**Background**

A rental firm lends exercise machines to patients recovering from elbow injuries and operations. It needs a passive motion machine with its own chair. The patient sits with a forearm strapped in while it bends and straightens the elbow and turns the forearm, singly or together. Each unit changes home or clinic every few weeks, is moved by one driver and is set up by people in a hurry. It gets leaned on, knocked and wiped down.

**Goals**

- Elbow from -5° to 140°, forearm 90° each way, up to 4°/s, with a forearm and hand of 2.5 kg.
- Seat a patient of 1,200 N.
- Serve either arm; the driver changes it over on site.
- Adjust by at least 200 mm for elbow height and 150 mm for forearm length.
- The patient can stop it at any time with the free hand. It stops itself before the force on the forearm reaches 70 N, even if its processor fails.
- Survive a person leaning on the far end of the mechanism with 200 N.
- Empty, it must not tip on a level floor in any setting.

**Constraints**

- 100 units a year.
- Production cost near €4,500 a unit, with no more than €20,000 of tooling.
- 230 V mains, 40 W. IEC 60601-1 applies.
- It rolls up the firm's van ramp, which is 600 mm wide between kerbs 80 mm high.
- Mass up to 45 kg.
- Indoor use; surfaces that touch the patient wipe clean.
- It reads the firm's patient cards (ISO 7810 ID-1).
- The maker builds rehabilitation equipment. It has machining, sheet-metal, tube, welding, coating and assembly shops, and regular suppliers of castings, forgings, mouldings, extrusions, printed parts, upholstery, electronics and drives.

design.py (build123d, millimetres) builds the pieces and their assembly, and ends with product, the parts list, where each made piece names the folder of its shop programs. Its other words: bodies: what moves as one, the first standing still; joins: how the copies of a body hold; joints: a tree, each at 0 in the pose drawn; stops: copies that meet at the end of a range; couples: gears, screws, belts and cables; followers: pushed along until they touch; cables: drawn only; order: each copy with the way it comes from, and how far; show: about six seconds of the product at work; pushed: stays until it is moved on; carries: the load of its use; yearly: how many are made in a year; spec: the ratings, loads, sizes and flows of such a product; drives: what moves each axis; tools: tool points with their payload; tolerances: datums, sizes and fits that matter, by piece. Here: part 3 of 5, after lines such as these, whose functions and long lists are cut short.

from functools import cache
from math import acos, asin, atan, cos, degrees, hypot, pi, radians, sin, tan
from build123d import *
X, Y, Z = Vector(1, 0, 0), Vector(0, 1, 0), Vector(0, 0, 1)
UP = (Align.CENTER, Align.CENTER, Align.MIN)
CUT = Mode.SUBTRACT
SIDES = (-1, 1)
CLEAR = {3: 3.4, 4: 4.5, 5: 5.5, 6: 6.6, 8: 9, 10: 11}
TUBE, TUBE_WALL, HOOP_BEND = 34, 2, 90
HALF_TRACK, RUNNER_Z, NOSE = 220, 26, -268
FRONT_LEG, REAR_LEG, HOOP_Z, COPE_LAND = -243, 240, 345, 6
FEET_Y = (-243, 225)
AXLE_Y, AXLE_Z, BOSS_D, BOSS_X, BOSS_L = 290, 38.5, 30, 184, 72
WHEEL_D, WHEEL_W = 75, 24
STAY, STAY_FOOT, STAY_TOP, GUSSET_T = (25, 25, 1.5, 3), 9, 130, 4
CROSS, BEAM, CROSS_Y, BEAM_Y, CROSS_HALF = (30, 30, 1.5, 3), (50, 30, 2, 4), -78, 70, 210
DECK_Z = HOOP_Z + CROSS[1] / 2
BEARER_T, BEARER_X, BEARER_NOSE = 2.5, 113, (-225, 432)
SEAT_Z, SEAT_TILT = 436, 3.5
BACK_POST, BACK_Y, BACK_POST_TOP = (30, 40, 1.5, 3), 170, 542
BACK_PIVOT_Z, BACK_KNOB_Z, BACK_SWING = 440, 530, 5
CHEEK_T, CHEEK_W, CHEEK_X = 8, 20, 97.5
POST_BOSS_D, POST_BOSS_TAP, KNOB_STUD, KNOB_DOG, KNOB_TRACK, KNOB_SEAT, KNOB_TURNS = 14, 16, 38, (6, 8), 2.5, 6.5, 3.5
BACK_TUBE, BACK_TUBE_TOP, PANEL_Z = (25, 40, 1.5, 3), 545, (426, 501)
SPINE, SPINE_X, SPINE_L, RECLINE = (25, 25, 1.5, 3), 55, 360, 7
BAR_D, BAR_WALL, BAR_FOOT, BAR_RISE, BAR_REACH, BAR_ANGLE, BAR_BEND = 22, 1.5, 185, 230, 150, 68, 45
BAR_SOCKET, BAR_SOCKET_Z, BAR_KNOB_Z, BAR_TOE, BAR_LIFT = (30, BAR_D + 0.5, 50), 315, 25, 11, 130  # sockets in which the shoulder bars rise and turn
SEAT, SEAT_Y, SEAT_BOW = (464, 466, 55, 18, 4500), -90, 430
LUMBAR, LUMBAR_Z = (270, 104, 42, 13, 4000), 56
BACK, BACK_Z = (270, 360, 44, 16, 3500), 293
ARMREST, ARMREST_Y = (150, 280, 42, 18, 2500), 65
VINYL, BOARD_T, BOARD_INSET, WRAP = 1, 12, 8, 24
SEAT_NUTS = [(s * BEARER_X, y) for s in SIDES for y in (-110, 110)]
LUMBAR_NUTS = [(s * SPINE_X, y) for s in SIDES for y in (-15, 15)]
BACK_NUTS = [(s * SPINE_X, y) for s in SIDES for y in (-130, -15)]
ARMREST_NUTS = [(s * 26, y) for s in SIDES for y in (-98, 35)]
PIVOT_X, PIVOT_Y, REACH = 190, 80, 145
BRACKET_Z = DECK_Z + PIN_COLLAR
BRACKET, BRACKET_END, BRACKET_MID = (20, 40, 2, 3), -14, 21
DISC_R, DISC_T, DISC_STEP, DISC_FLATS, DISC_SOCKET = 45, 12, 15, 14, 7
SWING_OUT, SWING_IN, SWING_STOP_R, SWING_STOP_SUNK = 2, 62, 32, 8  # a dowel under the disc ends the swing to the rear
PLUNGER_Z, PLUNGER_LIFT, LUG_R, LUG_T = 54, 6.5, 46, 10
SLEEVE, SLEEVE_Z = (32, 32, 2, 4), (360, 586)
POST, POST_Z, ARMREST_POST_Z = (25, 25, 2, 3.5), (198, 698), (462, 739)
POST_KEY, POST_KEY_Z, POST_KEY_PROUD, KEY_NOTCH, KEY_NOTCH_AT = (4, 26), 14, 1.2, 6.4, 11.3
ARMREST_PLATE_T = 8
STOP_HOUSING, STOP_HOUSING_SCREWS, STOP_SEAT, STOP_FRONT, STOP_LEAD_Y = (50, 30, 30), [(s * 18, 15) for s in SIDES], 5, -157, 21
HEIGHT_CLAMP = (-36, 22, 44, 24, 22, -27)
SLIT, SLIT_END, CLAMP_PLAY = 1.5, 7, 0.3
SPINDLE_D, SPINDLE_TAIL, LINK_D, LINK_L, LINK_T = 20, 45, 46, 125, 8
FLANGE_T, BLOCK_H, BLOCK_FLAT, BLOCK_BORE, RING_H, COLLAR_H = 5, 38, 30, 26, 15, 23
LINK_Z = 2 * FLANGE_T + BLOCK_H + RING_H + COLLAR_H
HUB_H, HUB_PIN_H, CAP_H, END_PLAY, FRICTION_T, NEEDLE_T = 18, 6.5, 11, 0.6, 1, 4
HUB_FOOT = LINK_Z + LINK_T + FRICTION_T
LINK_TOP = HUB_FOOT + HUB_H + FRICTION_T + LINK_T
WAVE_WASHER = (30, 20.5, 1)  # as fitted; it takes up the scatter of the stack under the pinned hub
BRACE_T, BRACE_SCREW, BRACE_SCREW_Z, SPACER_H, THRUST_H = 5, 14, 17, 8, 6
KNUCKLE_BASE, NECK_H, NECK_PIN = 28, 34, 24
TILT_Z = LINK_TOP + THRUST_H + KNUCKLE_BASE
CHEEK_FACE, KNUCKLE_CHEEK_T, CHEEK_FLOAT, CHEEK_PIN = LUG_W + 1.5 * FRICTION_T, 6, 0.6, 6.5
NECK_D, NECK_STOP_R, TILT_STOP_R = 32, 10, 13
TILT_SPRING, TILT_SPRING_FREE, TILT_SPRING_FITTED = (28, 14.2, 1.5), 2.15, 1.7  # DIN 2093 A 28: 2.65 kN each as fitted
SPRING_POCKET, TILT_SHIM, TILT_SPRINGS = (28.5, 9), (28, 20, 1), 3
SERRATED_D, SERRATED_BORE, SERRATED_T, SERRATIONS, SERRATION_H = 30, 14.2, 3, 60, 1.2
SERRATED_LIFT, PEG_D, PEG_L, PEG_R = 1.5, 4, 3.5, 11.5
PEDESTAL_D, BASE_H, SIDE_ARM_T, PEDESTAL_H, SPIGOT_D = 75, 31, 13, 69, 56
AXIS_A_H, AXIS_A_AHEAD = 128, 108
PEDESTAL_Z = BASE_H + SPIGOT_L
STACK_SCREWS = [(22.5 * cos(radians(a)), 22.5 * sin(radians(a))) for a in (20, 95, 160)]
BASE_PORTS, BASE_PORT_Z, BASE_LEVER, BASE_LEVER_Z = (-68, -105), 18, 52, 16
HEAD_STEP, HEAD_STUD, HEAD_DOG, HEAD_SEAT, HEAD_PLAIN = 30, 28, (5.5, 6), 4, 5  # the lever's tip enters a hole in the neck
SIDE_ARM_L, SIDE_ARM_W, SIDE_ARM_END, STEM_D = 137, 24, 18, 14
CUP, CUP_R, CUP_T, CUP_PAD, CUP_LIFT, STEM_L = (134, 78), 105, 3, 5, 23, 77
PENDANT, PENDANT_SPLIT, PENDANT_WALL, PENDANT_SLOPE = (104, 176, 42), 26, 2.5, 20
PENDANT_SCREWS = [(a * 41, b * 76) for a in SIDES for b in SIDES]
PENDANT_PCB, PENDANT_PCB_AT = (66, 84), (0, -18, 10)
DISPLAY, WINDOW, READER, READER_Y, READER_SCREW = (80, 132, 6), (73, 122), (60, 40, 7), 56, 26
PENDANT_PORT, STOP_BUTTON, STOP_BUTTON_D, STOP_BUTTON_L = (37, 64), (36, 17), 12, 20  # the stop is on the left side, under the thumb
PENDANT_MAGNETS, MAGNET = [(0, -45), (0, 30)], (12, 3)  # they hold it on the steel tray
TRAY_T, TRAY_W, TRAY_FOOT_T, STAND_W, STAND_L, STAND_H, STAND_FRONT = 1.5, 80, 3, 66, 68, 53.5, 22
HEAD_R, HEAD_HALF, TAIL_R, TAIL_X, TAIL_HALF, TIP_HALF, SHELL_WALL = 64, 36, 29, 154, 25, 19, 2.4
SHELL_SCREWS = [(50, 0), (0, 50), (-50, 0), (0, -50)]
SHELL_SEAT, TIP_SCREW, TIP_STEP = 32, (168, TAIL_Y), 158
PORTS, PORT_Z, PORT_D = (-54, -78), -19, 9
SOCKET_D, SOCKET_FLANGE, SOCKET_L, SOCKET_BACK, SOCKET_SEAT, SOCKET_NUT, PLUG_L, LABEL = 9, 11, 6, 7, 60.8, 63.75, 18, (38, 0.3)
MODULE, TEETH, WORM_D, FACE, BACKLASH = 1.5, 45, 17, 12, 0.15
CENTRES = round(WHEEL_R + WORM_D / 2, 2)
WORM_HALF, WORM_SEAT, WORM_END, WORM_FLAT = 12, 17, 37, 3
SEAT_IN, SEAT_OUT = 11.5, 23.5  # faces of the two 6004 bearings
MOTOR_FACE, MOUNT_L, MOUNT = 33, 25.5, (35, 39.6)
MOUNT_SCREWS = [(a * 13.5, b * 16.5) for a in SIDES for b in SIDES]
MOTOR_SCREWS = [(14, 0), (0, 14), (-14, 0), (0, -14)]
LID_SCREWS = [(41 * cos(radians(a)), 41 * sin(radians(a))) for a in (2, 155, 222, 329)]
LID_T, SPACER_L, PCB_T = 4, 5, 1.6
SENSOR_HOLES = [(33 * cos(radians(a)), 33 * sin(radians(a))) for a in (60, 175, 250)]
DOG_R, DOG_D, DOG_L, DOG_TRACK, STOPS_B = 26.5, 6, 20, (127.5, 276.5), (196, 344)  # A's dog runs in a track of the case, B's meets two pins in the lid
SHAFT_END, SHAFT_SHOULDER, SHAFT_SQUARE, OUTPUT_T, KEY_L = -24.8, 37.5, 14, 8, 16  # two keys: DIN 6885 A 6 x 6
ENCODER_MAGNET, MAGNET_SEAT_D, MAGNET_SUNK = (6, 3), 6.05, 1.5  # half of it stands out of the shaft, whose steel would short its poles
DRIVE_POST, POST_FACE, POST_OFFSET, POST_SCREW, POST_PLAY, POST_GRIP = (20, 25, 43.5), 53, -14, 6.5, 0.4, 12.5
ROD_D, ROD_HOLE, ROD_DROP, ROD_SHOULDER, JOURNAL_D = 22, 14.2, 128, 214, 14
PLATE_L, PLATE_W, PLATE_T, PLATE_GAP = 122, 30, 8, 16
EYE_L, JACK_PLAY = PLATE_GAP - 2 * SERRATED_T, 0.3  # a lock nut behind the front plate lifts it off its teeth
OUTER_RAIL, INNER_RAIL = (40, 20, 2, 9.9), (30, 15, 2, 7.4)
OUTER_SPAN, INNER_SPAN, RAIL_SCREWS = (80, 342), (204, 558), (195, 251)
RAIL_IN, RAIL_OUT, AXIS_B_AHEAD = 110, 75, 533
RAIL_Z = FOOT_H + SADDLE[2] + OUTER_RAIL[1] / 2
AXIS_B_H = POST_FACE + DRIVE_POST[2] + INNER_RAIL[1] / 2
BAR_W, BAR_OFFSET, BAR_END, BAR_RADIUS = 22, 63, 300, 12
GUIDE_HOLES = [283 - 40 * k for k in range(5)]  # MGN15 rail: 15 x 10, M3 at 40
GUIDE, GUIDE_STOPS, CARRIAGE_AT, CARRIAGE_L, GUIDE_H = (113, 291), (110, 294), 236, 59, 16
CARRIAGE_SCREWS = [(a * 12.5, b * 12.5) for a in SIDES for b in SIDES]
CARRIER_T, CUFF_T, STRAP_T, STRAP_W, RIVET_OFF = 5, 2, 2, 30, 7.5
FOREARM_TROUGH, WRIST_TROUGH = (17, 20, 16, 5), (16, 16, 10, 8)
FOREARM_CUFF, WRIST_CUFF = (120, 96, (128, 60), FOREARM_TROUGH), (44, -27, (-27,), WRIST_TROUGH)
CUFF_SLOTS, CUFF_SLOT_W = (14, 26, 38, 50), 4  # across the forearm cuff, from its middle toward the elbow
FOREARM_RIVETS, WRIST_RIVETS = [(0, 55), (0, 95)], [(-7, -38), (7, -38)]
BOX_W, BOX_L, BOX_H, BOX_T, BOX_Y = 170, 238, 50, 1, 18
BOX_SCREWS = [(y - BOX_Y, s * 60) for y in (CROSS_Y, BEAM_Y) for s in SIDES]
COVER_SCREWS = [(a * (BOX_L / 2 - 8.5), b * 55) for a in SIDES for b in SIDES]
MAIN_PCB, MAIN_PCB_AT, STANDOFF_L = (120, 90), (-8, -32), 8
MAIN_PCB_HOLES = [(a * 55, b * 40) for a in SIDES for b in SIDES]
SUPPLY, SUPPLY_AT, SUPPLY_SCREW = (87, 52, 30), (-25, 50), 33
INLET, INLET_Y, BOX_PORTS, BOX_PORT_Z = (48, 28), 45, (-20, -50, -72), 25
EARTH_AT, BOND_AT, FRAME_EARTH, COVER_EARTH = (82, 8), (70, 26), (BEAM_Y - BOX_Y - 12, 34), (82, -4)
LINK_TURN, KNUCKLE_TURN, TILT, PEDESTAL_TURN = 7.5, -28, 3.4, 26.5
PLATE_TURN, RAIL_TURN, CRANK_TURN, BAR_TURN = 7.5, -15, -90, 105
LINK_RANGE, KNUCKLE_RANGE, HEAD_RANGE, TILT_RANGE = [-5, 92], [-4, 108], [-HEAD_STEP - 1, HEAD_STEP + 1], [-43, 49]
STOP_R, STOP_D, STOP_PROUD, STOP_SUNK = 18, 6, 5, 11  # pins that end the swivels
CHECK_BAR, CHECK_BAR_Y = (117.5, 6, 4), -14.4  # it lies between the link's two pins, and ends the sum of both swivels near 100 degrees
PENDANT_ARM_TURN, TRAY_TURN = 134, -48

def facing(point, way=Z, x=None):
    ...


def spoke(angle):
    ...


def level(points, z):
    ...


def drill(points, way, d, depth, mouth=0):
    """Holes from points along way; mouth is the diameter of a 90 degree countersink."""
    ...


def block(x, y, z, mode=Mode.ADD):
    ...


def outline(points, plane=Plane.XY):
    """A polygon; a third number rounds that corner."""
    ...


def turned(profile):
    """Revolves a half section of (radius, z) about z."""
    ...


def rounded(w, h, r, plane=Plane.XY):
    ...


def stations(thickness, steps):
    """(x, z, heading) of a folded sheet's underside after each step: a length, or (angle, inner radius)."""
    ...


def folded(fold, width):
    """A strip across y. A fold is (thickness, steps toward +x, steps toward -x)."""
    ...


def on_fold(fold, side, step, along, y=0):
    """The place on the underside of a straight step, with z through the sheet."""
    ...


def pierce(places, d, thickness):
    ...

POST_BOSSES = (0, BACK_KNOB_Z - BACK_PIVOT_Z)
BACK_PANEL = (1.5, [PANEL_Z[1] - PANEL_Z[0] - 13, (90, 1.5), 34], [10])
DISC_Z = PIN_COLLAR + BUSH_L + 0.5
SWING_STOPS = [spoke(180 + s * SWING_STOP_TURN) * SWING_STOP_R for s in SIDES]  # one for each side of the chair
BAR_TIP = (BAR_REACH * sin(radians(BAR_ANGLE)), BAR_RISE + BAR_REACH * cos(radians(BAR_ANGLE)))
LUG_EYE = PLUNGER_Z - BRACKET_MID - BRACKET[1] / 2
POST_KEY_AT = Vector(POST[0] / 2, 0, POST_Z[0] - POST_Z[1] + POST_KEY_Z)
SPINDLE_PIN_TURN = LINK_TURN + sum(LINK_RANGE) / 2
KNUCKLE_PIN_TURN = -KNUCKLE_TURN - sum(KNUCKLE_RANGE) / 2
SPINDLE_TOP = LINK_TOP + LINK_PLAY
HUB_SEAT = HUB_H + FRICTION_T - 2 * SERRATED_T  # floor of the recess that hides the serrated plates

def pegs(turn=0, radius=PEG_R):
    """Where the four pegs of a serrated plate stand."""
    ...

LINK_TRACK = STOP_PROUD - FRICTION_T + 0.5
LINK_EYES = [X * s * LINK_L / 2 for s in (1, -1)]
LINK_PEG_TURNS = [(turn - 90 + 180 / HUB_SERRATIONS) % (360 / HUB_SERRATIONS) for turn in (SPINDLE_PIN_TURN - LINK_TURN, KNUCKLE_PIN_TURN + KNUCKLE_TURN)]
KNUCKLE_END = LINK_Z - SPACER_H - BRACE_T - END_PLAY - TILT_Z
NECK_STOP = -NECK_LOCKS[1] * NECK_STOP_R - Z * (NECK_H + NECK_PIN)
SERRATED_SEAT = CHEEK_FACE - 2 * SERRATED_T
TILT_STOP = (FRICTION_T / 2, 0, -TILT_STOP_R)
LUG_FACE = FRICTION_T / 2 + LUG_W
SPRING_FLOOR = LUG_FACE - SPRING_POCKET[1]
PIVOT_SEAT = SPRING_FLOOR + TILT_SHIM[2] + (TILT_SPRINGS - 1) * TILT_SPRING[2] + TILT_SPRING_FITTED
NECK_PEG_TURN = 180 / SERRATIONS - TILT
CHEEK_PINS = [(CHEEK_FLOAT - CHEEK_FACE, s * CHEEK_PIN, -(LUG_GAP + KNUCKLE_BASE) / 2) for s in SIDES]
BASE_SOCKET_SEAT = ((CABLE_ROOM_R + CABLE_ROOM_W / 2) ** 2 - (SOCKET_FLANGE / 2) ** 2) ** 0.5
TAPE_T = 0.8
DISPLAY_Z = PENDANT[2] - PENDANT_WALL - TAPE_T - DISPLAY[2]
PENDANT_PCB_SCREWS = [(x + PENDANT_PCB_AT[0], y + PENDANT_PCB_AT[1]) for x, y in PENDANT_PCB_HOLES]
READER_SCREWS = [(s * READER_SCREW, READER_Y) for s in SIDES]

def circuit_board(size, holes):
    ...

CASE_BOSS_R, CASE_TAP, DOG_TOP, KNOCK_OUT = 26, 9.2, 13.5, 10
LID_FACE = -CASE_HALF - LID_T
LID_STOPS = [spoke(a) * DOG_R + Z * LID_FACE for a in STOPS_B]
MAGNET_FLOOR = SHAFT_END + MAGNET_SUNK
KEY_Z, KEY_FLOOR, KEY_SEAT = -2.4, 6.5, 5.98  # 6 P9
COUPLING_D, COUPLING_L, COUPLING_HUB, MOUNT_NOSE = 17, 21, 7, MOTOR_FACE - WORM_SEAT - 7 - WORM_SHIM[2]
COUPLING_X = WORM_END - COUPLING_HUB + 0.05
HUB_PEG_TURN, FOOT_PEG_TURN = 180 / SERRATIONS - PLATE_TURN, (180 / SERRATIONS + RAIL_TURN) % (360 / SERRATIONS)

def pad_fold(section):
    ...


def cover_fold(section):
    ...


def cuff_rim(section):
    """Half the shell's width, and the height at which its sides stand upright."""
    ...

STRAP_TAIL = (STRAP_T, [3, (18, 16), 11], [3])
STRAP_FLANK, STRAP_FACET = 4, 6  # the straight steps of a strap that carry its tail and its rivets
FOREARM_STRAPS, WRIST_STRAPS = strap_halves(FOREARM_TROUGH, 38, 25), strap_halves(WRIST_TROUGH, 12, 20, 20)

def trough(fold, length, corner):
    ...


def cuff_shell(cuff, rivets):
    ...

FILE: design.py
def make_forearm_cuff():
    with BuildPart() as part:
        add(cuff_shell(FOREARM_CUFF, FOREARM_RIVETS))
        with BuildSketch():  # the slots end short of the bends
            with Locations(*[(0, y) for y in CUFF_SLOTS]):
                SlotOverall(2 * (FOREARM_TROUGH[0] - CUFF_T), CUFF_SLOT_W)
        extrude(amount=CUFF_T, mode=CUT)
    return part.part


def make_wrist_cuff():
    return cuff_shell(WRIST_CUFF, WRIST_RIVETS)


def make_forearm_pad():
    return trough(pad_fold(FOREARM_TROUGH), FOREARM_CUFF[0] + 6, 9)


def make_forearm_cover():
    return trough(cover_fold(FOREARM_TROUGH), FOREARM_CUFF[0] + 6, 9)


def make_wrist_pad():
    return trough(pad_fold(WRIST_TROUGH), WRIST_CUFF[0] + 6, 9)


def make_wrist_cover():
    return trough(cover_fold(WRIST_TROUGH), WRIST_CUFF[0] + 6, 9)


def strap(fold):
    with BuildPart() as part:
        add(folded(fold, STRAP_W))
        pierce([on_fold(fold, 1, STRAP_FACET, fold[1][STRAP_FACET] / 2, k * RIVET_OFF) for k in SIDES], 4.1, STRAP_T)
    return part.part


def make_forearm_strap():
    return strap(FOREARM_STRAPS[0])


def make_forearm_lap_strap():
    return strap(FOREARM_STRAPS[1])


def make_wrist_strap():
    return strap(WRIST_STRAPS[0])


def make_wrist_lap_strap():
    return strap(WRIST_STRAPS[1])


def make_strap_tail():
    return folded(STRAP_TAIL, STRAP_W)


# ---------------------------------------------------------------- control box: x runs to the rear

BOX_WALL = [BOX_L / 2 - 2 * BOX_T, (90, BOX_T), BOX_H - 4 * BOX_T, (90, BOX_T), 13]
BOX_BASE = (BOX_T, BOX_WALL, BOX_WALL)
COVER_SIDE = [BOX_W / 2 - BOX_T + 0.3, (90, BOX_T), BOX_H - BOX_T - 0.5]
BOX_COVER = (BOX_T, COVER_SIDE, COVER_SIDE)
STANDOFFS = [(x + MAIN_PCB_AT[0], y + MAIN_PCB_AT[1]) for x, y in MAIN_PCB_HOLES]
SUPPLY_SCREWS = [(SUPPLY_AT[0] + s * SUPPLY_SCREW, SUPPLY_AT[1]) for s in SIDES]


def make_box_base():
    with BuildPart() as part:
        add(folded(BOX_BASE, BOX_W))
        for spots, d in (([*BOX_SCREWS, FRAME_EARTH], 5.2), (STANDOFFS, 4.2), (SUPPLY_SCREWS, CLEAR[3]), ([EARTH_AT, BOND_AT], 4)):
            drill(level(spots, 0), Z, d, BOX_T)
        drill(level(COVER_SCREWS, BOX_H), -Z, 5.4, BOX_T)
        drill([(BOX_L / 2, y, BOX_PORT_Z) for y in BOX_PORTS], -X, PORT_D, BOX_T)
        extrude(rounded(*INLET, 1, Plane((BOX_L / 2, INLET_Y, BOX_PORT_Z), Y, X)), -BOX_T, mode=CUT)
    return part.part


def make_box_cover():
    with BuildPart() as part:
        add(folded(BOX_COVER, BOX_L))
        drill([(y, x, 0) for x, y in COVER_SCREWS], Z, CLEAR[4], BOX_T)
        drill([(*COVER_EARTH[::-1], 0)], Z, 4, BOX_T)
        with BuildSketch(Plane.YZ):  # vents
            with Locations((0, BOX_H / 2)):
                with GridLocations(12, 1, 9, 1):
                    SlotOverall(24, 2.5, rotation=90)
        extrude(amount=BOX_W, both=True, mode=CUT)
    return part.part


def make_main_board():
    return circuit_board(MAIN_PCB, MAIN_PCB_HOLES)


# ---------------------------------------------------------------- bought parts

@cache
def make_screw(kind, d, length):
    """ISO 4762 cap, ISO 7380 button, ISO 10642 countersunk, pan-head tapping and ISO 4026 set screws."""
    r, tip = d / 2, 0.12 * d
    cap = {3: 2.75, 4: 3.5, 5: 4.25, 6: 5, 8: 6.5}.get(d, r)
    dome = {3: 2.85, 4: 3.8, 5: 4.75, 6: 5.25, 8: 7}.get(d, r)
    head = {"cap": [(r, 0), (cap, 0), (cap, 0.9 * d), (0.9 * cap, d)],
            "button": [(r, 0), (dome, 0), (dome, 0.08 * d), (0.75 * dome, 0.38 * d), (0.42 * d, 0.55 * d)],
            "countersunk": [(r, -0.62 * d), (1.12 * d, 0)],
            "tapping": [(r, 0), (0.95 * d, 0), (0.95 * d, 0.48 * d), (0.64 * d, 0.83 * d)],
            "set": [(r, 0)]}[kind]
    with BuildPart() as part:
        add(turned([(0, -length), (r - tip, -length), (r, tip - length), *head, (0, head[-1][1])]))
        with BuildSketch(Plane.XY.offset(head[-1][1])):
            RegularPolygon({"cap": 0.46, "set": 0.28}.get(kind, 0.35) * d, 6)
        extrude(amount=-0.4 * d, mode=CUT)
    return part.part


def make_shoulder_screw():
    with BuildPart() as part:
        add(turned([(0, -23), (4, -23), (4, -10), (4.98, -10), (4.98, 0), (8, 0), (8, 6.4), (7.4, 7), (0, 7)]))
        with BuildSketch(Plane.XY.offset(7)):
            RegularPolygon(2.9, 6)
        extrude(amount=-4, mode=CUT)
    return part.part


def make_ring(d, bore, length):
    """Washers, spacers, bushes, seals and the rings of bearings."""
    return turned([(bore / 2, 0), (d / 2, 0), (d / 2, length), (bore / 2, length)])


def make_pin(d, length):
    return turned([(0, 0), (0.4 * d, 0), (d / 2, 0.1 * d), (d / 2, length - 0.1 * d), (0.4 * d, length), (0, length)])


def make_nut(d, flats, height):
    with BuildPart() as part:
        with BuildSketch():
            RegularPolygon(flats / 2, 6, major_radius=False)
            Circle(d / 2, mode=CUT)
        extrude(amount=height)
    return part.part


def make_lock_nut():
    with BuildPart() as part:
        add(make_nut(8, 13, 6.8))
        add(turned([(4, 6.8), (6.1, 6.8), (6.1, 8.3), (5.2, 9.2), (4, 9.2)]))
    return part.part


def make_clinch_nut():
    return turned([(2, -0.9), (2.7, -0.9), (2.7, 0), (3.95, 0), (3.95, 2), (2, 2)])


def make_insert():
    return turned([(2, -6), (2.5, -6), (2.5, 0), (2, 0)])


def make_t_nut():
    return turned([(3, -9), (3.75, -9), (3.75, 0), (9.5, 0), (9.5, 1.2), (3, 1.2)])


def make_rivet(grip):
    return turned([(0, -grip - 2.4), (2.2, -grip - 1.7), (3.5, -grip), (2, -grip), (2, 0), (3.5, 0), (2.2, 1.7), (0, 2.4)])


def stud_tip(d, stud, dog):
    """The end of a threaded stud, plain or with a dog point of (diameter, length)."""
    r = (dog[0] if dog else d) / 2
    return [(0, -stud), (r - 0.6, -stud), (r, 0.6 - stud), *([(r, dog[1] - stud), (d / 2, dog[1] - stud)] if dog else [])]


def make_lever(d, stud, reach, dog=None):
    """An adjustable clamping lever; its handle points along x."""
    hub, high = 0.7 * d + 2.6, 1.7 * d + 12
    with BuildPart() as part:
        add(turned([*stud_tip(d, stud, dog), (d / 2, 0), (hub - 1.2, 0), (hub - 1.2, 4), (hub, 4), (hub, high, 2), (0, high)]))
        root, tip = Plane((0, 0, high - 6), Y, X), Plane((reach, 0, high - 3 + 0.2 * reach), Y, X)
        loft([rounded(1.5 * hub, 10, 3, root), rounded(1.15 * hub, 6, 2.5, tip)], ruled=True)
        drill([(0, 0, high + 2)], -Z, 0.9 * d, 3.5)
    return part.part


def make_star_knob(across, stud, dog=None):
    with BuildPart() as part:
        add(turned([*stud_tip(8, stud, dog), (4, 0), (8, 0), (8, 0.26 * across), (across / 2, 0.32 * across), (across / 2, 0.56 * across, 4), (0, 0.58 * across)]))
        with PolarLocations(0.67 * across, 7):
            Cylinder(0.2 * across, across, align=UP, mode=CUT)
    return part.part


def make_thumb_knob(stud):
    return turned([(0, -stud), (2.4, -stud), (3, 0.6 - stud), (3, 0), (6.5, 0), (6.5, 8), (5, 9), (6, 14), (10, 22), (10, 25, 1.5), (0, 26)])


def make_serrated_plate(d, bore, teeth, peg_radius):
    """Its back is z = 0; its teeth run toward the middle, so that it mates with its twin."""
    rim = [spoke(180 * k / teeth) * d + Z * (SERRATED_T + SERRATION_H * (-1) ** k) for k in range(2 * teeth)]
    flanks = [Face(Wire.make_polygon([Z * z, a, b])) for a, b in zip(rim, rim[1:] + rim[:1]) for z in (SERRATED_T, -d)]
    with BuildPart() as part:
        add(make_ring(d, bore, 2 * SERRATED_T))
        add(Solid(Shell(flanks)).fix(), mode=Mode.INTERSECT)
        with Locations(*[p - Z * PEG_L for p in pegs(0, peg_radius)]):
            add(make_pin(PEG_D, PEG_L + 1))
    return part.part


def make_disc_spring():
    """As fitted."""
    d, bore, t = TILT_SPRING
    return turned([(d / 2, 0), (d / 2, t), (bore / 2, TILT_SPRING_FITTED), (bore / 2, TILT_SPRING_FITTED - t)])


def make_patch(length, width, thickness):
    """Strain gauges, and strips of hook and loop tape as they lie mated."""
    with BuildPart() as part:
        Box(length, width, thickness, align=UP)
    return part.part


def make_plunger_body():
    return turned([(2.55, -LUG_T), (5, -LUG_T), (5, 0), (6.5, 0), (6.5, 8), (2.55, 8), (2.55, 6), (3.6, 6), (3.6, -5), (2.55, -5)])


def make_plunger_pin():
    return turned([(0, -16.5), (2, -16.5), (2.5, -16), (2.5, -5), (3.5, -5), (3.5, -0.5), (2.5, -0.5), (2.5, 8), (5.5, 8), (5, 18), (7.7, 24), (7.7, 27, 1), (0, 28)])


def make_wheel():
    r, w = WHEEL_D / 2, WHEEL_W
    return turned([(6.1, 0), (11, 0), (12, 6), (24, 6), (26, 0), (r, 0, 6), (r, w, 6), (26, w), (24, w - 6), (12, w - 6), (11, w), (6.1, w)])


def make_foot():
    with BuildPart() as part:
        add(turned([(5, 0), (15, 0), (15.5, 1), (12.5, 13), (2.5, 13), (2.5, 5), (5, 5)]))
        drill([(0, -20, RUNNER_Z)], Y, TUBE, 40)
    return part.part


def make_round_plug():
    r = TUBE / 2
    return turned([(0, 3.5), (r - 4, 3.2), (r, 2), (r, 0), (r - TUBE_WALL + 0.4, 0), (r - TUBE_WALL + 0.4, -11), (r - TUBE_WALL - 0.5, -12), (r - 4, -12), (r - 4, 0), (0, 0)])

def make_box_plug(section, deep=5):
    w, h, wall, r = section
    with BuildPart() as part:
        extrude(rounded(w, h, r), 3)
        chamfer(part.faces().sort_by(Axis.Z)[-1].edges(), 1)
        extrude(rounded(w - 2 * wall, h - 2 * wall, r - wall), -deep)
    return part.part


def make_grip():
    return turned([(0, 4), (16, 4, 6), (16, -105, 3), (BAR_D / 2 - 0.4, -105), (BAR_D / 2 - 0.4, 0), (0, 0)])


def make_socket():
    """A push-pull socket that is put in from behind; its flange bears at z = 0."""
    return turned([(0, -SOCKET_BACK), (4, -SOCKET_BACK), (4, -1.2), (SOCKET_FLANGE / 2, -1.2), (SOCKET_FLANGE / 2, 0), (SOCKET_D / 2, 0), (SOCKET_D / 2, SOCKET_L), (3.5, SOCKET_L), (3.5, 2.8), (3.9, 2.8),
                   (3.9, 1), (3.5, 1), (3.5, 0), (0, 0)])


def make_plug():
    """Its shoulder is z = 0; its latches spring into the socket's groove."""
    return turned([(0, 0.5 - SOCKET_L), (3.2, 0.5 - SOCKET_L), (3.85, 2.7 - SOCKET_L), (3.45, 2.7 - SOCKET_L), (3.45, 0), (5.5, 0), (5.5, 8), (4.2, PLUG_L), (3, PLUG_L), (3, 4), (0, 4)])


def make_strain_relief(bore, wall=3.1):
    r = PORT_D / 2
    return turned([(bore / 2, -5), (r - 0.4, -5), (r + 0.7, -wall), (r, -wall), (r, 0), (5.8, 0), (5.8, 3), (4.2, 22), (bore / 2, 22)])


CLIP_H = 7


def make_cable_clip():
    """The cable snaps in from above, lies along y, and slides through as the column and the rail are set."""
    with BuildPart() as part:
        Box(14, 16, 1.5, align=UP)
        with BuildSketch(Plane.XZ):
            with Locations((0, CLIP_H)):
                Circle(5.5)
                Rectangle(6, CLIP_H - 1, align=(Align.CENTER, Align.MAX))
                Circle(4, mode=CUT)
                Rectangle(4.8, 6, align=(Align.CENTER, Align.MIN), mode=CUT)
        extrude(amount=4, both=True)
    return part.part


def make_blanking_plug():
    return turned([(0, -4), (PORT_D / 2 + 0.15, -4), (PORT_D / 2 + 0.15, 0), (5.8, 0), (5, 1.2), (0, 1.5)])


def make_gearmotor():
    """Its face is z = 0, and its shaft points to -z."""
    with BuildPart() as part:
        add(turned([(4.05, -2), (11, -2), (11, 0), (18, 0), (18, 36), (16, 36), (16, 84), (14, 84), (14, 93), (0, 93), (0, 12), (4.05, 12)]))
        drill(level(MOTOR_SCREWS, 0), Z, 3, 7)
    return part.part


def make_gearmotor_shaft():
    with BuildPart() as part:
        add(turned([(0, -14.5), (4, -14.5), (4, 11.9), (0, 11.9)]))
        block((WORM_FLAT, 5), (-5, 5), (-20, -2.5), CUT)
    return part.part


def make_coupling():
    """Two hubs with D-bores, and the sliding disc between them."""
    with BuildPart() as part:
        Cylinder(COUPLING_D / 2, COUPLING_L, align=UP)
        with BuildSketch(Plane.XY, Plane.XY.offset(COUPLING_L - COUPLING_HUB - 0.1)):
            Circle(4.01)
            with Locations((WORM_FLAT + 0.01, 0)):
                Rectangle(5, 10, align=(Align.MIN, Align.CENTER), mode=CUT)
        extrude(amount=COUPLING_HUB + 0.1, mode=CUT)
    return part.part


def make_key():
    with BuildPart() as part:
        with BuildSketch():
            SlotOverall(KEY_L, 6)
        extrude(amount=6)
    return part.part


def make_guide_rail():
    """Along y, standing on z = 0."""
    with BuildPart() as part:
        block((-7.5, 7.5), [y - CARRIAGE_AT for y in GUIDE], (0, 10))
        for s in SIDES:
            block((s * 6.3, s * 8), (-200, 200), (6, 8.4), CUT)
        holes = [(0, y - CARRIAGE_AT, 10) for y in GUIDE_HOLES]
        drill(holes, -Z, 3.5, 10)
        drill(holes, -Z, 6, 4.5)
    return part.part


def make_guide_carriage():
    with BuildPart() as part:
        block((-16, 16), (-CARRIAGE_L / 2, CARRIAGE_L / 2), (4, GUIDE_H))
        block((-7.55, 7.55), (-40, 40), (0, 10.3), CUT)
        for s in SIDES:
            block((s * 6.35, s * 8), (-CARRIAGE_L / 2, CARRIAGE_L / 2), (6.05, 8.35))
        drill(level(CARRIAGE_SCREWS, GUIDE_H), -Z, 3, 4)
    return part.part


def make_strap_loop():
    """Lies across a strap that runs along x."""
    with BuildPart() as part:
        with BuildLine(Plane.YZ) as path:
            FilletPolyline((-15.7, -0.7), (15.7, -0.7), (15.7, 2.7), (-15.7, 2.7), radius=1.2, close=True)
        with BuildSketch(Plane(path.wire() @ 0, z_dir=path.wire() % 0)):
            Circle(0.8)
        sweep(path=path.wire())
    return part.part


def make_display():
    with BuildPart() as part:
        Box(*DISPLAY, align=UP)
    return part.part


def make_display_tape():
    with BuildPart() as part:
        with BuildSketch():
            Rectangle(*DISPLAY[:2])
            Rectangle(WINDOW[0] + 1, WINDOW[1] + 1, mode=CUT)
        extrude(amount=TAPE_T)
    return part.part


def make_card_reader():
    with BuildPart() as part:
        Box(*READER[:2], PCB_T, align=UP)
        with Locations((0, 12, 0)):
            Box(READER[0] - 2, 16, READER[2] - 2, align=UP)
        block((-27.2, 27.2), (6, 25), (PCB_T, PCB_T + 1), CUT)
        drill([(s * READER_SCREW, 0, 0) for s in SIDES], Z, 3.2, PCB_T)
    return part.part


def make_stop_button():
    r = STOP_BUTTON_D / 2
    return turned([(0, -STOP_BUTTON_L), (r - 1, -STOP_BUTTON_L), (r - 1, -8), (r, -8), (r, 0), (8, 0), (8, 3), (5, 3), (5, 6), (11, 6), (11, 10, 2), (0, 12)])


def make_power_supply():
    with BuildPart() as part:
        Box(*SUPPLY, align=UP)
        drill([(s * SUPPLY_SCREW, 0, 0) for s in SIDES], Z, 3, 7)
    return part.part


def make_mains_inlet():
    with BuildPart() as part:
        extrude(rounded(INLET[0] + 4, INLET[1] + 4, 2), 2.5)
        extrude(rounded(INLET[0] + 0.06, INLET[1] + 0.06, 1), -20)
        extrude(outline([(-21, -8), (3, -8), (3, 3), (-2, 8), (-16, 8), (-21, 3)], Plane.XY.offset(2.5)), 16, dir=-Z, mode=CUT)  # IEC 60320 C14
        block((10, 20), (-8, 8), (2.5, 5.5))
    return part.part


# ---------------------------------------------------------------- where the pieces stand

BRACKETS = [Pos(-PIVOT_X, PIVOT_Y, 0), Pos(PIVOT_X, PIVOT_Y, 0) * Rot(0, 0, 180)]
SLEEVES = [b * Pos(-REACH, 0, 0) for b in BRACKETS]
CLAMPS = [s * Pos(0, 0, SLEEVE_Z[1]) for s in SLEEVES]
PLUNGERS = [b * facing((-LUG_R - LUG_T, 0, BRACKET_Z + PLUNGER_Z), -X) for b in BRACKETS]
SPINE_FOOT = Pos(0, BACK_Y, BACK_TUBE_TOP) * Rot(-RECLINE, 0, 0)
BAR_SOCKETS = [SPINE_FOOT * Pos(s * (SPINE_X + (SPINE[0] + BAR_SOCKET[0]) / 2), 4, BAR_SOCKET_Z) for s in SIDES]
BARS = [b * Pos(0, 0, BAR_FOOT - BAR_SOCKET_Z) * Rot(0, 0, s * BAR_TOE) for b, s in zip(BAR_SOCKETS, SIDES)]
SEAT_AT = Pos(0, SEAT_Y, SEAT_Z) * Rot(-SEAT_TILT, 0, 0)
LUMBAR_AT, BACK_AT = (SPINE_FOOT * facing((0, -SPINE[1] / 2, z), -Y, X) for z in (LUMBAR_Z, BACK_Z))
ARMREST_TOP = Pos(PIVOT_X + REACH, PIVOT_Y, ARMREST_POST_Z[1])
ARMREST_AT = ARMREST_TOP * Pos(0, ARMREST_Y, ARMREST_PLATE_T)
ARMREST_STOP = ARMREST_TOP * Pos(0, ARMREST_Y + STOP_FRONT, 0)
PADS = [(SEAT_AT, SEAT_NUTS), (LUMBAR_AT, LUMBAR_NUTS), (BACK_AT, BACK_NUTS), (ARMREST_AT, ARMREST_NUTS)]
BOX = Pos(0, BOX_Y, DECK_Z) * Rot(0, 0, 90)

COLUMN = SLEEVES[0] * Pos(0, 0, POST_Z[1])
LINK = COLUMN * Rot(0, 0, LINK_TURN)
LINK_END = LINK * Pos(0, -LINK_L, 0) * Rot(0, 0, KNUCKLE_TURN)
KNUCKLE = LINK_END * Pos(0, 0, TILT_Z)
TILTED = KNUCKLE * Rot(-TILT, 0, 0)
UPPER = TILTED * Rot(0, 180, 0)
CHEEK = KNUCKLE * facing((-CHEEK_FACE, 0, 0), -X, -Y)
LINK_PLATES = [LINK * facing((0, -LINK_L / 2, z), Z, Y) for z in (LINK_Z, LINK_TOP - LINK_T)]
CHECK_BAR_X = (LINK_L - STOP_D - CHECK_BAR[0]) / 2 + STOP_R * sin(radians(sum(LINK_RANGE) / 2))
HUBS = [COLUMN * Pos(0, 0, HUB_FOOT) * Rot(0, 0, SPINDLE_PIN_TURN), LINK_END * Pos(0, 0, HUB_FOOT) * Rot(0, 0, KNUCKLE_PIN_TURN)]
NECK = TILTED * Pos(0, 0, NECK_H) * Rot(0, 0, PEDESTAL_TURN)
CUP_ARM, PENDANT_ARM = NECK * Pos(0, 0, BASE_H), NECK * Pos(0, 0, BASE_H + SIDE_ARM_T) * Rot(0, 0, PENDANT_ARM_TURN)
CUP_AT = CUP_ARM * Pos(SIDE_ARM_L, 0, SIDE_ARM_T + CUP_LIFT)
TRAY_PIN_AT = PENDANT_ARM * Pos(SIDE_ARM_L, 0, SIDE_ARM_T) * Rot(0, 0, TRAY_TURN - PENDANT_ARM_TURN)
TRAY_AT = TRAY_PIN_AT * Pos(0, 0, 2 + TRAY_FOOT_T + STAND_H) * Rot(PENDANT_SLOPE, 0, 0) * Pos(0, -12, 0)
PENDANT_AT = TRAY_AT * Pos(0, 0, TRAY_T)

ELBOW = NECK * Pos(0, -AXIS_A_AHEAD, AXIS_A_H)
FORWARD = facing((0, 0, 0), -Y, X)
ROD = ELBOW * Pos(0, 0, -ROD_DROP) * FORWARD
PLATES = ROD * Pos(0, 0, ROD_SHOULDER) * Rot(0, 0, -PLATE_TURN)
FOOT = PLATES * Pos(PLATE_L, 0, 0) * Rot(0, 0, -RAIL_TURN)
FRONT_PLATE = PLATES * Pos(PLATE_L / 2, 0, PLATE_T + PLATE_GAP)
RAIL = FOOT * Pos(0, RAIL_Z, -ROD_SHOULDER)
RAIL_CLAMP_AT = RAIL * Pos(0, 0, OUTER_SPAN[1]) * Rot(0, 0, 180)
DRIVES = [ELBOW * facing((0, 0, 0), X, Y), RAIL * facing((POST_OFFSET, AXIS_B_H, AXIS_B_AHEAD), -Z, -Y)]
OUTPUTS = [d * Rot(0, 0, turn) for d, turn in zip(DRIVES, (CRANK_TURN, BAR_TURN))]
WORM_LINES = [d * facing((0, CENTRES, 0), X, -Y) for d in DRIVES]
WORMS = [w * Rot(0, 0, TEETH * turn) for w, turn in zip(WORM_LINES, (CRANK_TURN, BAR_TURN))]
MOTORS = [w * Pos(0, 0, MOTOR_FACE + MOUNT_L) for w in WORM_LINES]
GUIDE_AT = OUTPUTS[1] * facing((BAR_OFFSET - OUTPUT_T, 0, CARRIAGE_AT), -X, -Y)
CARRIER = GUIDE_AT * Pos(0, 0, GUIDE_H)
CUFFS = {cuff: CARRIER * Pos(0, cuff[1], CARRIER_T) for cuff in (FOREARM_CUFF, WRIST_CUFF)}
STRAPS = [(CARRIER * Pos(0, y, CARRIER_T + cuff_rim(cuff[3])[1] + stations(STRAP_T, fold[1])[STRAP_FLANK + 1][1]) * Rot(0, 180, turn), fold)
          for cuff, folds in zip(CUFFS, (FOREARM_STRAPS, WRIST_STRAPS)) for fold, turn in zip(folds, (0, 180)) for y in cuff[2]]
EARTHS = [BOX * Pos(*EARTH_AT, 0), BOX * Pos(*BOND_AT, 0), BOX * facing((*COVER_EARTH, BOX_H + BOX_T), -Z)]
SENSOR_Z = LID_FACE - SPACER_L - PCB_T


def on(frames, points=((0, 0, 0),), way=Z, x=None):
    """Places in each frame, with their z along way."""
    return [f * facing(p, way, x) for f in (frames if isinstance(frames, list) else [frames]) for p in points]


def port(frame, angle, radius, z):
    return frame * facing(spoke(angle) * radius + Z * z, spoke(angle))


BOX_SOCKETS = on(BOX, [(BOX_L / 2 - BOX_T, y, BOX_PORT_Z) for y in BOX_PORTS], X)
SOCKETS = [*(port(d, a, SOCKET_SEAT, PORT_Z) for d, ports in zip(DRIVES, (PORTS, PORTS[:1])) for a in ports), BOX_SOCKETS[0], port(NECK, BASE_PORTS[0], BASE_SOCKET_SEAT, BASE_PORT_Z), *BOX_SOCKETS[1:]]
SOCKET_WALLS = [SOCKET_NUT - SOCKET_SEAT] * 3 + [BOX_T, PEDESTAL_D / 2 - BASE_SOCKET_SEAT, BOX_T, BOX_T]


def clamp_screw(frame, sizes, upper, side, x=None):
    lug, far, thick, long, short, line = sizes
    return frame * facing((line, side * thick / 2, (long + SLIT) / 2 if upper else -short / 2), Y * side, x)


PLACES = {
    "Side hoop": [Pos(s * HALF_TRACK, 0, 0) for s in SIDES],
    "Runner": [Pos(s * HALF_TRACK, 0, RUNNER_Z) for s in SIDES],
    "Axle boss": [facing((s * BOSS_X, AXLE_Y, AXLE_Z), X * s) for s in SIDES],
    "Wheel stay": [Pos(s * HALF_TRACK, AXLE_Y, AXLE_Z) for s in SIDES],
    "Wheel gusset": [facing((s * (HALF_TRACK + STAY[0] / 2), AXLE_Y + s * GUSSET_T / 2, AXLE_Z + BOSS_D / 2), Y * -s, X * s) for s in SIDES],
    "Cross member": [Pos(0, CROSS_Y, HOOP_Z)],
    "Swing beam": [Pos(0, BEAM_Y, HOOP_Z)],
    "Swing pin": on(BRACKETS, [(0, 0, DECK_Z)], Z, X),
    "Seat bearer": [SEAT_AT * Rot(0, 180, 0)],
    "Back post": [Pos(s * BEARER_X, BACK_Y, BACK_PIVOT_Z) for s in SIDES],
    "Post boss": [facing((s * (BEARER_X - BACK_POST[0] / 2), BACK_Y, BACK_PIVOT_Z + z), X * s) for s in SIDES for z in POST_BOSSES],
    "Back panel": [facing((0, BACK_Y - BACK_POST[1] / 2 + 2, PANEL_Z[0] + BACK_PANEL[2][0]), Y, Z)],
    "Runner plug": [facing((s * HALF_TRACK, NOSE, RUNNER_Z), -Y) for s in SIDES],
    "Back post plug": [facing((s * BEARER_X, BACK_Y, z), Z * k, X) for s in SIDES for z, k in zip((DECK_Z, BACK_POST_TOP), SIDES)],
    "Stay plug": [Pos(s * HALF_TRACK, AXLE_Y, STAY_TOP) for s in SIDES],
    "Foot": [Pos(s * HALF_TRACK, y, 0) for s in SIDES for y in FEET_Y],
    "Foot screw": [facing((s * HALF_TRACK, y, 5), -Z) for s in SIDES for y in FEET_Y],
    "Wheel": [facing((s * (BOSS_X - 0.5), AXLE_Y, AXLE_Z), X * -s) for s in SIDES],
    "Wheel axle tube": [facing((s * BOSS_X, AXLE_Y, AXLE_Z), X * -s) for s in SIDES],
    "Wheel washer": [facing((s * (BOSS_X - WHEEL_W - 1), AXLE_Y, AXLE_Z), X * -s) for s in SIDES],
    "Wheel screw": [facing((s * (BOSS_X - WHEEL_W - 2.6), AXLE_Y, AXLE_Z), X * -s) for s in SIDES],
    "Box base": [BOX],
    "Box cover": on(BOX, [(0, 0, BOX_H + BOX_T)], -Z, Y),
    "Box screw": on(BOX, level(BOX_SCREWS, BOX_T)),
    "Cover nut": on(BOX, level(COVER_SCREWS, BOX_H - BOX_T), -Z),
    "Cover screw": on(BOX, level(COVER_SCREWS, BOX_H + BOX_T)),
    "Standoff": on(BOX, level(STANDOFFS, 0)),
    "Main board": [BOX * Pos(*MAIN_PCB_AT, STANDOFF_L)],
    "Main board screw": on(BOX, level(STANDOFFS, STANDOFF_L + PCB_T)),
    "Power supply": [BOX * Pos(*SUPPLY_AT, BOX_T)],
    "Supply screw": on(BOX, level(SUPPLY_SCREWS, 0), -Z),
    "Mains inlet": on(BOX, [(BOX_L / 2, INLET_Y, BOX_PORT_Z)], X, Y),
    "Earth stud": EARTHS,
    "Earth tag": on(EARTHS, [(0, 0, BOX_T)]),
    "Earth nut": on(EARTHS, [(0, 0, BOX_T + 1.6)]),
    "Frame earth tag": on(BOX, [(*FRAME_EARTH, BOX_T)]),
    "Frame earth screw": on(BOX, [(*FRAME_EARTH, BOX_T + 1.6)]),
    "Index disc": on(BRACKETS, [(0, 0, DECK_Z + DISC_Z)], Z, X),
    "Swing stop": [b * facing(p + Z * (DECK_Z + DISC_Z + SWING_STOP_SUNK), -Z) for b, p in zip(BRACKETS, SWING_STOPS)],
    "Disc screw, thread lock": on(BRACKETS, [(0, 0, DECK_Z + DISC_Z + DISC_T)]),
    "Seat board": [SEAT_AT],
    "Seat foam": [SEAT_AT],
    "Seat cover": [SEAT_AT],
    "T-nut": [place for frame, nuts in PADS for place in on(frame, level(nuts, BOARD_T))],
    "Seat screw": on(SEAT_AT, level(SEAT_NUTS, -BEARER_T), -Z),
    "Back cheek": [facing((s * CHEEK_X, BACK_Y, BACK_PIVOT_Z), X * -s, Y * -s) for s in SIDES],
    "Back tube": [Pos(0, BACK_Y, BACK_TUBE_TOP - BACK_TUBE[1] / 2)],
    "Spine": [SPINE_FOOT * Pos(s * SPINE_X, 0, 0) for s in SIDES],
    "Spine cap": [SPINE_FOOT * Pos(s * SPINE_X, 0, SPINE_L) for s in SIDES],
    "Bar socket": BAR_SOCKETS,
    "Bar knob": on(BAR_SOCKETS, [(0, BAR_D / 2 + 12, BAR_KNOB_Z)], Y),
    "Shoulder bar": BARS,
    "Bar grip": on(BARS, [(0, *BAR_TIP)], (0, BAR_TIP[0], BAR_TIP[1] - BAR_RISE)),
    "Lumbar board": [LUMBAR_AT],
    "Lumbar foam": [LUMBAR_AT],
    "Lumbar cover": [LUMBAR_AT],
    "Back board": [BACK_AT],
    "Back foam": [BACK_AT],
    "Back cover": [BACK_AT],
    "Back pad screw, thread lock": [place for frame, nuts in PADS[1:3] for place in on(frame, level(nuts, -SPINE[2]), -Z)],
    "Back pivot screw, thread lock": [facing((s * (BEARER_X - BACK_POST[0] / 2 - 10), BACK_Y, BACK_PIVOT_Z), X * -s) for s in SIDES],
    "Back knob": [facing((s * (CHEEK_X - KNOB_SEAT + KNOB_STUD), BACK_Y, BACK_KNOB_Z), X * s) for s in SIDES],
    "Bracket bush": on(BRACKETS, [(0, 0, BRACKET_Z)], Z, X),
    "Bracket arm": on(BRACKETS, [(0, 0, BRACKET_Z + BRACKET_MID)], Z, X),
    "Plunger lug": on(BRACKETS, [(-LUG_R - LUG_T, 0, BRACKET_Z + PLUNGER_Z - LUG_EYE)], X, Y),
    "Sleeve": [Pos(s * (PIVOT_X + REACH), PIVOT_Y, SLEEVE_Z[0]) for s in SIDES],
    "Sleeve liner": [Pos(s * (PIVOT_X + REACH), PIVOT_Y, SLEEVE_Z[0]) * Rot(0, 0, turn) for s, turn in zip(SIDES, (0, -90))],
    "Cable clip": [facing((s * (PIVOT_X + REACH), PIVOT_Y + SLEEVE[1] / 2, BRACKET_Z + BRACKET_MID), Y, Z) for s in SIDES] + on(RAIL, [(-3, -OUTER_RAIL[1] / 2, 303)], -Y, X),
    "Plunger body": PLUNGERS,
    "Plunger pin": PLUNGERS,
    "Column clamp": CLAMPS[:1],
    "Armrest clamp": CLAMPS[1:],
    "Clamp screw": [clamp_screw(c, HEIGHT_CLAMP, False, s) for c, s in zip(CLAMPS, SIDES)],
    "Height lever": [clamp_screw(c, HEIGHT_CLAMP, True, s, (-4, 0, -1)) for c, s in zip(CLAMPS, SIDES)],
    "Armrest post": [ARMREST_TOP],
    "Armrest plate": [ARMREST_TOP * Pos(0, ARMREST_Y, 0)],
    "Armrest board": [ARMREST_AT],
    "Armrest foam": [ARMREST_AT],
    "Armrest cover": [ARMREST_AT],
    "Armrest screw": on(ARMREST_AT, level(ARMREST_NUTS, -ARMREST_PLATE_T), -Z),
    "Stop housing": [ARMREST_STOP],
    "Stop housing screw": on(ARMREST_STOP, level(STOP_HOUSING_SCREWS, -STOP_SEAT), -Z),
    "Column post": [COLUMN],
    "Post plug": [SLEEVES[0] * facing((0, 0, POST_Z[0]), -Z, X)],
    "Post key": on(COLUMN, [POST_KEY_AT + X * (POST_KEY_PROUD - POST_KEY[1])], X),
    "Swivel spindle": [COLUMN],
    "Swivel bush": [LINK, LINK * facing((0, 0, BLOCK_H + 2 * FLANGE_T), -Z)],
    "Swivel block": [LINK * Pos(0, 0, FLANGE_T)],
    "Swivel ring": [LINK * Pos(0, 0, BLOCK_H + 2 * FLANGE_T)],
    "Swivel collar": [LINK * Pos(0, 0, LINK_Z - COLLAR_H)],
    "Swivel washer": [LINK * Pos(0, 0, LINK_Z - WAVE_WASHER[2])],
    "Link brace": on(LINK, [(0, -BLOCK_FLAT, BRACE_SCREW_Z)], -Y, Z),
    "Brace screw": on(LINK, [(s * BRACE_SCREW, -BLOCK_FLAT - BRACE_T, BRACE_SCREW_Z) for s in SIDES], -Y),
    "Lower link plate": LINK_PLATES[:1],
    "Check bar": [LINK_PLATES[0] * Pos(CHECK_BAR_X, CHECK_BAR_Y, LINK_T - LINK_TRACK + CHECK_BAR[2] / 2)],
    "Upper link plate": LINK_PLATES[1:],
    "Link hub": HUBS,
    "Hub lining": on(HUBS, [(0, 0, -FRICTION_T)], Z, X),
    "Hub serrated plate": on(HUBS, [(0, 0, HUB_SEAT)], Z, X) + [LINK_PLATES[1] * facing(eye, -Z, spoke(turn)) for eye, turn in zip(LINK_EYES, LINK_PEG_TURNS)],
    "Hub pin": on(HUBS, [(0, -20, HUB_PIN_H)], Y),
    "Link bearing": on(LINK, [(0, -LINK_L / 2, LINK_TOP)]),
    "Link knob": on(LINK, [(0, -LINK_L / 2, LINK_TOP + NEEDLE_T)]),
    "Link cap": [COLUMN * Pos(0, 0, SPINDLE_TOP), KNUCKLE * facing((0, 0, KNUCKLE_END), -Z)],
    "Cap screw, thread lock": [COLUMN * Pos(0, 0, SPINDLE_TOP + CAP_H), KNUCKLE * facing((0, 0, KNUCKLE_END - CAP_H), -Z)],
    "Link spacer": [LINK_END * Pos(0, 0, LINK_Z - SPACER_H)],
    "Thrust ring": [LINK_END * Pos(0, 0, LINK_TOP)],
    "Lower knuckle": [KNUCKLE],
    "Knuckle cheek": [CHEEK],
    "Cheek pin": on(KNUCKLE, [(x + 10, y, z) for x, y, z in CHEEK_PINS], -X),
    "Friction washer": on(UPPER, [(-FRICTION_T / 2, 0, 0)], X, -Z),
    "Serrated plate": [CHEEK * facing((0, 0, 0), -Z, X), UPPER * facing((SERRATED_SEAT, 0, 0), X, Y) * Rot(0, 0, NECK_PEG_TURN)]
        + on(FRONT_PLATE, [(s * PLATE_L / 2, 0, 0) for s in SIDES], -Z, X)
        + [ROD * Pos(0, 0, ROD_SHOULDER + PLATE_T + EYE_L) * Rot(0, 0, HUB_PEG_TURN), FOOT * Pos(0, 0, PLATE_T + EYE_L) * Rot(0, 0, FOOT_PEG_TURN)],
    "Tilt bearing": on(KNUCKLE, [(-CHEEK_FACE - KNUCKLE_CHEEK_T, 0, 0)], -X),
    "Tilt lever": on(KNUCKLE, [(-CHEEK_FACE - KNUCKLE_CHEEK_T - NEEDLE_T, 0, 0)], -X, (0, -5, -2)),
    "Tilt lever nut, thread lock": on(KNUCKLE, [(LUG_FACE + SERRATED_LIFT, 0, 0)], X),
    "Tilt pivot, thread lock": on(KNUCKLE, [(PIVOT_SEAT, 0, 0)], X),
    "Tilt shim": on(KNUCKLE, [(SPRING_FLOOR, 0, 0)], X),
    "Tilt spring": on(KNUCKLE, [(SPRING_FLOOR + TILT_SHIM[2] + k * TILT_SPRING[2], 0, 0) for k in range(TILT_SPRINGS)], X),
    "Upper knuckle": [UPPER],
    "Knuckle bush": on(KNUCKLE, [(FRICTION_T / 2 + 0.5, 0, 0)], X),
    "Swivel stop": on(HUBS, [(STOP_R, 0, STOP_SUNK)], -Z) + on(UPPER, [NECK_STOP + Z * STOP_SUNK], -Z) + on(UPPER, [Vector(TILT_STOP) + X * STOP_SUNK], -X),
    "Pedestal base": [NECK],
    "Pedestal lever": on(NECK, [spoke(BASE_LEVER) * (NECK_D / 2 - HEAD_SEAT + HEAD_STUD) + Z * BASE_LEVER_Z], spoke(BASE_LEVER), spoke(BASE_LEVER + 90)),
    "Side arm": [CUP_ARM, PENDANT_ARM],
    "Arm screw": on([CUP_ARM, PENDANT_ARM], [(-SPIGOT_D / 2 - 7.95, 0, SIDE_ARM_T / 2)], -X),
    "Pedestal": [NECK * Pos(0, 0, PEDESTAL_Z)],
    "Stack screw": on(NECK, level(STACK_SCREWS, 7), -Z),
    "Cup stem": [CUP_AT],
    "Cup saddle": [CUP_AT],
    "Cup hook and loop": [CUP_AT],
    "Cup pad": [CUP_AT],
    "Cup cover": [CUP_AT],
    "Cup strap": [CUP_AT * Pos(0, (CUP[1] - STRAP_W) / 2, -STRAP_T)],
    "Cup knob": on(CUP_ARM, [(SIDE_ARM_L + STEM_D / 2 + 11.95, 0, SIDE_ARM_T / 2)], X),
    "Tray pin": [TRAY_PIN_AT],
    "Tray foot": [TRAY_PIN_AT * Pos(0, 0, 2)],
    "Tray stand": on(TRAY_PIN_AT, [(0, -STAND_FRONT, 2 + TRAY_FOOT_T + 50)], Y, X),
    "Pendant tray": [TRAY_AT * Rot(0, 0, -90)],
    "Tray screw": on(PENDANT_ARM, [(SIDE_ARM_L + STEM_D / 2 + 9.95, 0, SIDE_ARM_T / 2)], X),
    "Pendant base": [PENDANT_AT],
    "Pendant top": [PENDANT_AT],
    "Pendant board": [PENDANT_AT * Pos(*PENDANT_PCB_AT)],
    "Display": [PENDANT_AT * Pos(0, 0, DISPLAY_Z)],
    "Display tape": [PENDANT_AT * Pos(0, 0, DISPLAY_Z + DISPLAY[2])],
    "Card reader": [PENDANT_AT * Pos(0, READER_Y, PENDANT_PCB_AT[2])],

    "Pendant board screw": on(PENDANT_AT, level(PENDANT_PCB_SCREWS + READER_SCREWS, PENDANT_PCB_AT[2] + PCB_T)),
    "Stop button": on(PENDANT_AT, [(-PENDANT[0] / 2, *STOP_BUTTON)], -X) + on(ARMREST_STOP, [(0, 0, -STOP_HOUSING[2] / 2)], -Y),
    "Stop button nut": on(PENDANT_AT, [(PENDANT_WALL - PENDANT[0] / 2, *STOP_BUTTON)], X, Y) + on(ARMREST_STOP, [(0, PENDANT_WALL, -STOP_HOUSING[2] / 2)], Y, X),
    "Pendant magnet": on(PENDANT_AT, level(PENDANT_MAGNETS, 0)),
    "Pendant screw": on(PENDANT_AT, level(PENDANT_SCREWS, PENDANT_SPLIT - 4), -Z),
    "Gear case": DRIVES,
    "Shaft seal": on(DRIVES, [(0, 0, SEAT_OUT + 2)]),
    "Stop pin": on(DRIVES, LID_STOPS),
    "Output shaft": OUTPUTS,
    "Output sleeve": on(OUTPUTS, [(0, 0, SEAT_OUT)]),
    "Key": [o * facing((s * KEY_FLOOR, 0, KEY_Z), X * s, Z) for o in OUTPUTS for s in SIDES],
    "Worm wheel": OUTPUTS,
    "Dog pin": [o * facing((DOG_R, 0, s * (DOG_L - DOG_TOP)), Z * -s) for o, s in zip(OUTPUTS, SIDES)],
    "Wheel shim": on(OUTPUTS, [(0, 0, -SEAT_IN)]),
    "Output bearing inner": on(OUTPUTS, [(0, 0, SEAT_IN), (0, 0, -SEAT_OUT)]),
    "Output bearing outer": on(DRIVES, [(0, 0, SEAT_IN), (0, 0, -SEAT_OUT)]),
    "Encoder magnet": on(OUTPUTS, [(0, 0, MAGNET_FLOOR - ENCODER_MAGNET[1])]),
    "Worm": WORMS,
    "Worm bearing inner": on(WORMS, [(0, 0, WORM_SEAT), (0, 0, -WORM_SEAT - 7)]),
    "Worm bearing outer": on(WORM_LINES, [(0, 0, WORM_SEAT), (0, 0, -WORM_SEAT - 7)]),
    "Worm shim": on(WORM_LINES, [(0, 0, WORM_SEAT + 7)]),
    "Gear lid": DRIVES,
    "Lid screw": on(DRIVES, level(LID_SCREWS, LID_FACE), -Z),
    "Motor mount": [w * Pos(0, 0, MOTOR_FACE) for w in WORM_LINES],
    "Gearmotor": MOTORS,
    "Gearmotor shaft": [w * Pos(0, 0, MOTOR_FACE + MOUNT_L) for w in WORMS],
    "Coupling": [w * Pos(0, 0, COUPLING_X) for w in WORMS],
    "Motor screw": on(MOTORS, level(MOTOR_SCREWS, -7), -Z),
    "Mount screw": on(MOTORS, level(MOUNT_SCREWS, 0)),
    "Board spacer": on(DRIVES, level(SENSOR_HOLES, LID_FACE), -Z),
    "Sensor board": [d * Pos(0, 0, SENSOR_Z) for d in DRIVES],
    "Sensor screw": on(DRIVES, level(SENSOR_HOLES, SENSOR_Z), -Z),
    "Seam band": DRIVES,
    "Inner shell": DRIVES,
    "Outer shell": DRIVES,
    "Tip insert": on(DRIVES, [(*TIP_SCREW, 0)], -Z),
    "Shell screw": [place for d in DRIVES for s in (1, -1) for place in on(d, level(SHELL_SCREWS, s * SHELL_SEAT), Z * s)],
    "Tip screw": on(DRIVES, [(*TIP_SCREW, 2 - TIP_HALF)], -Z),
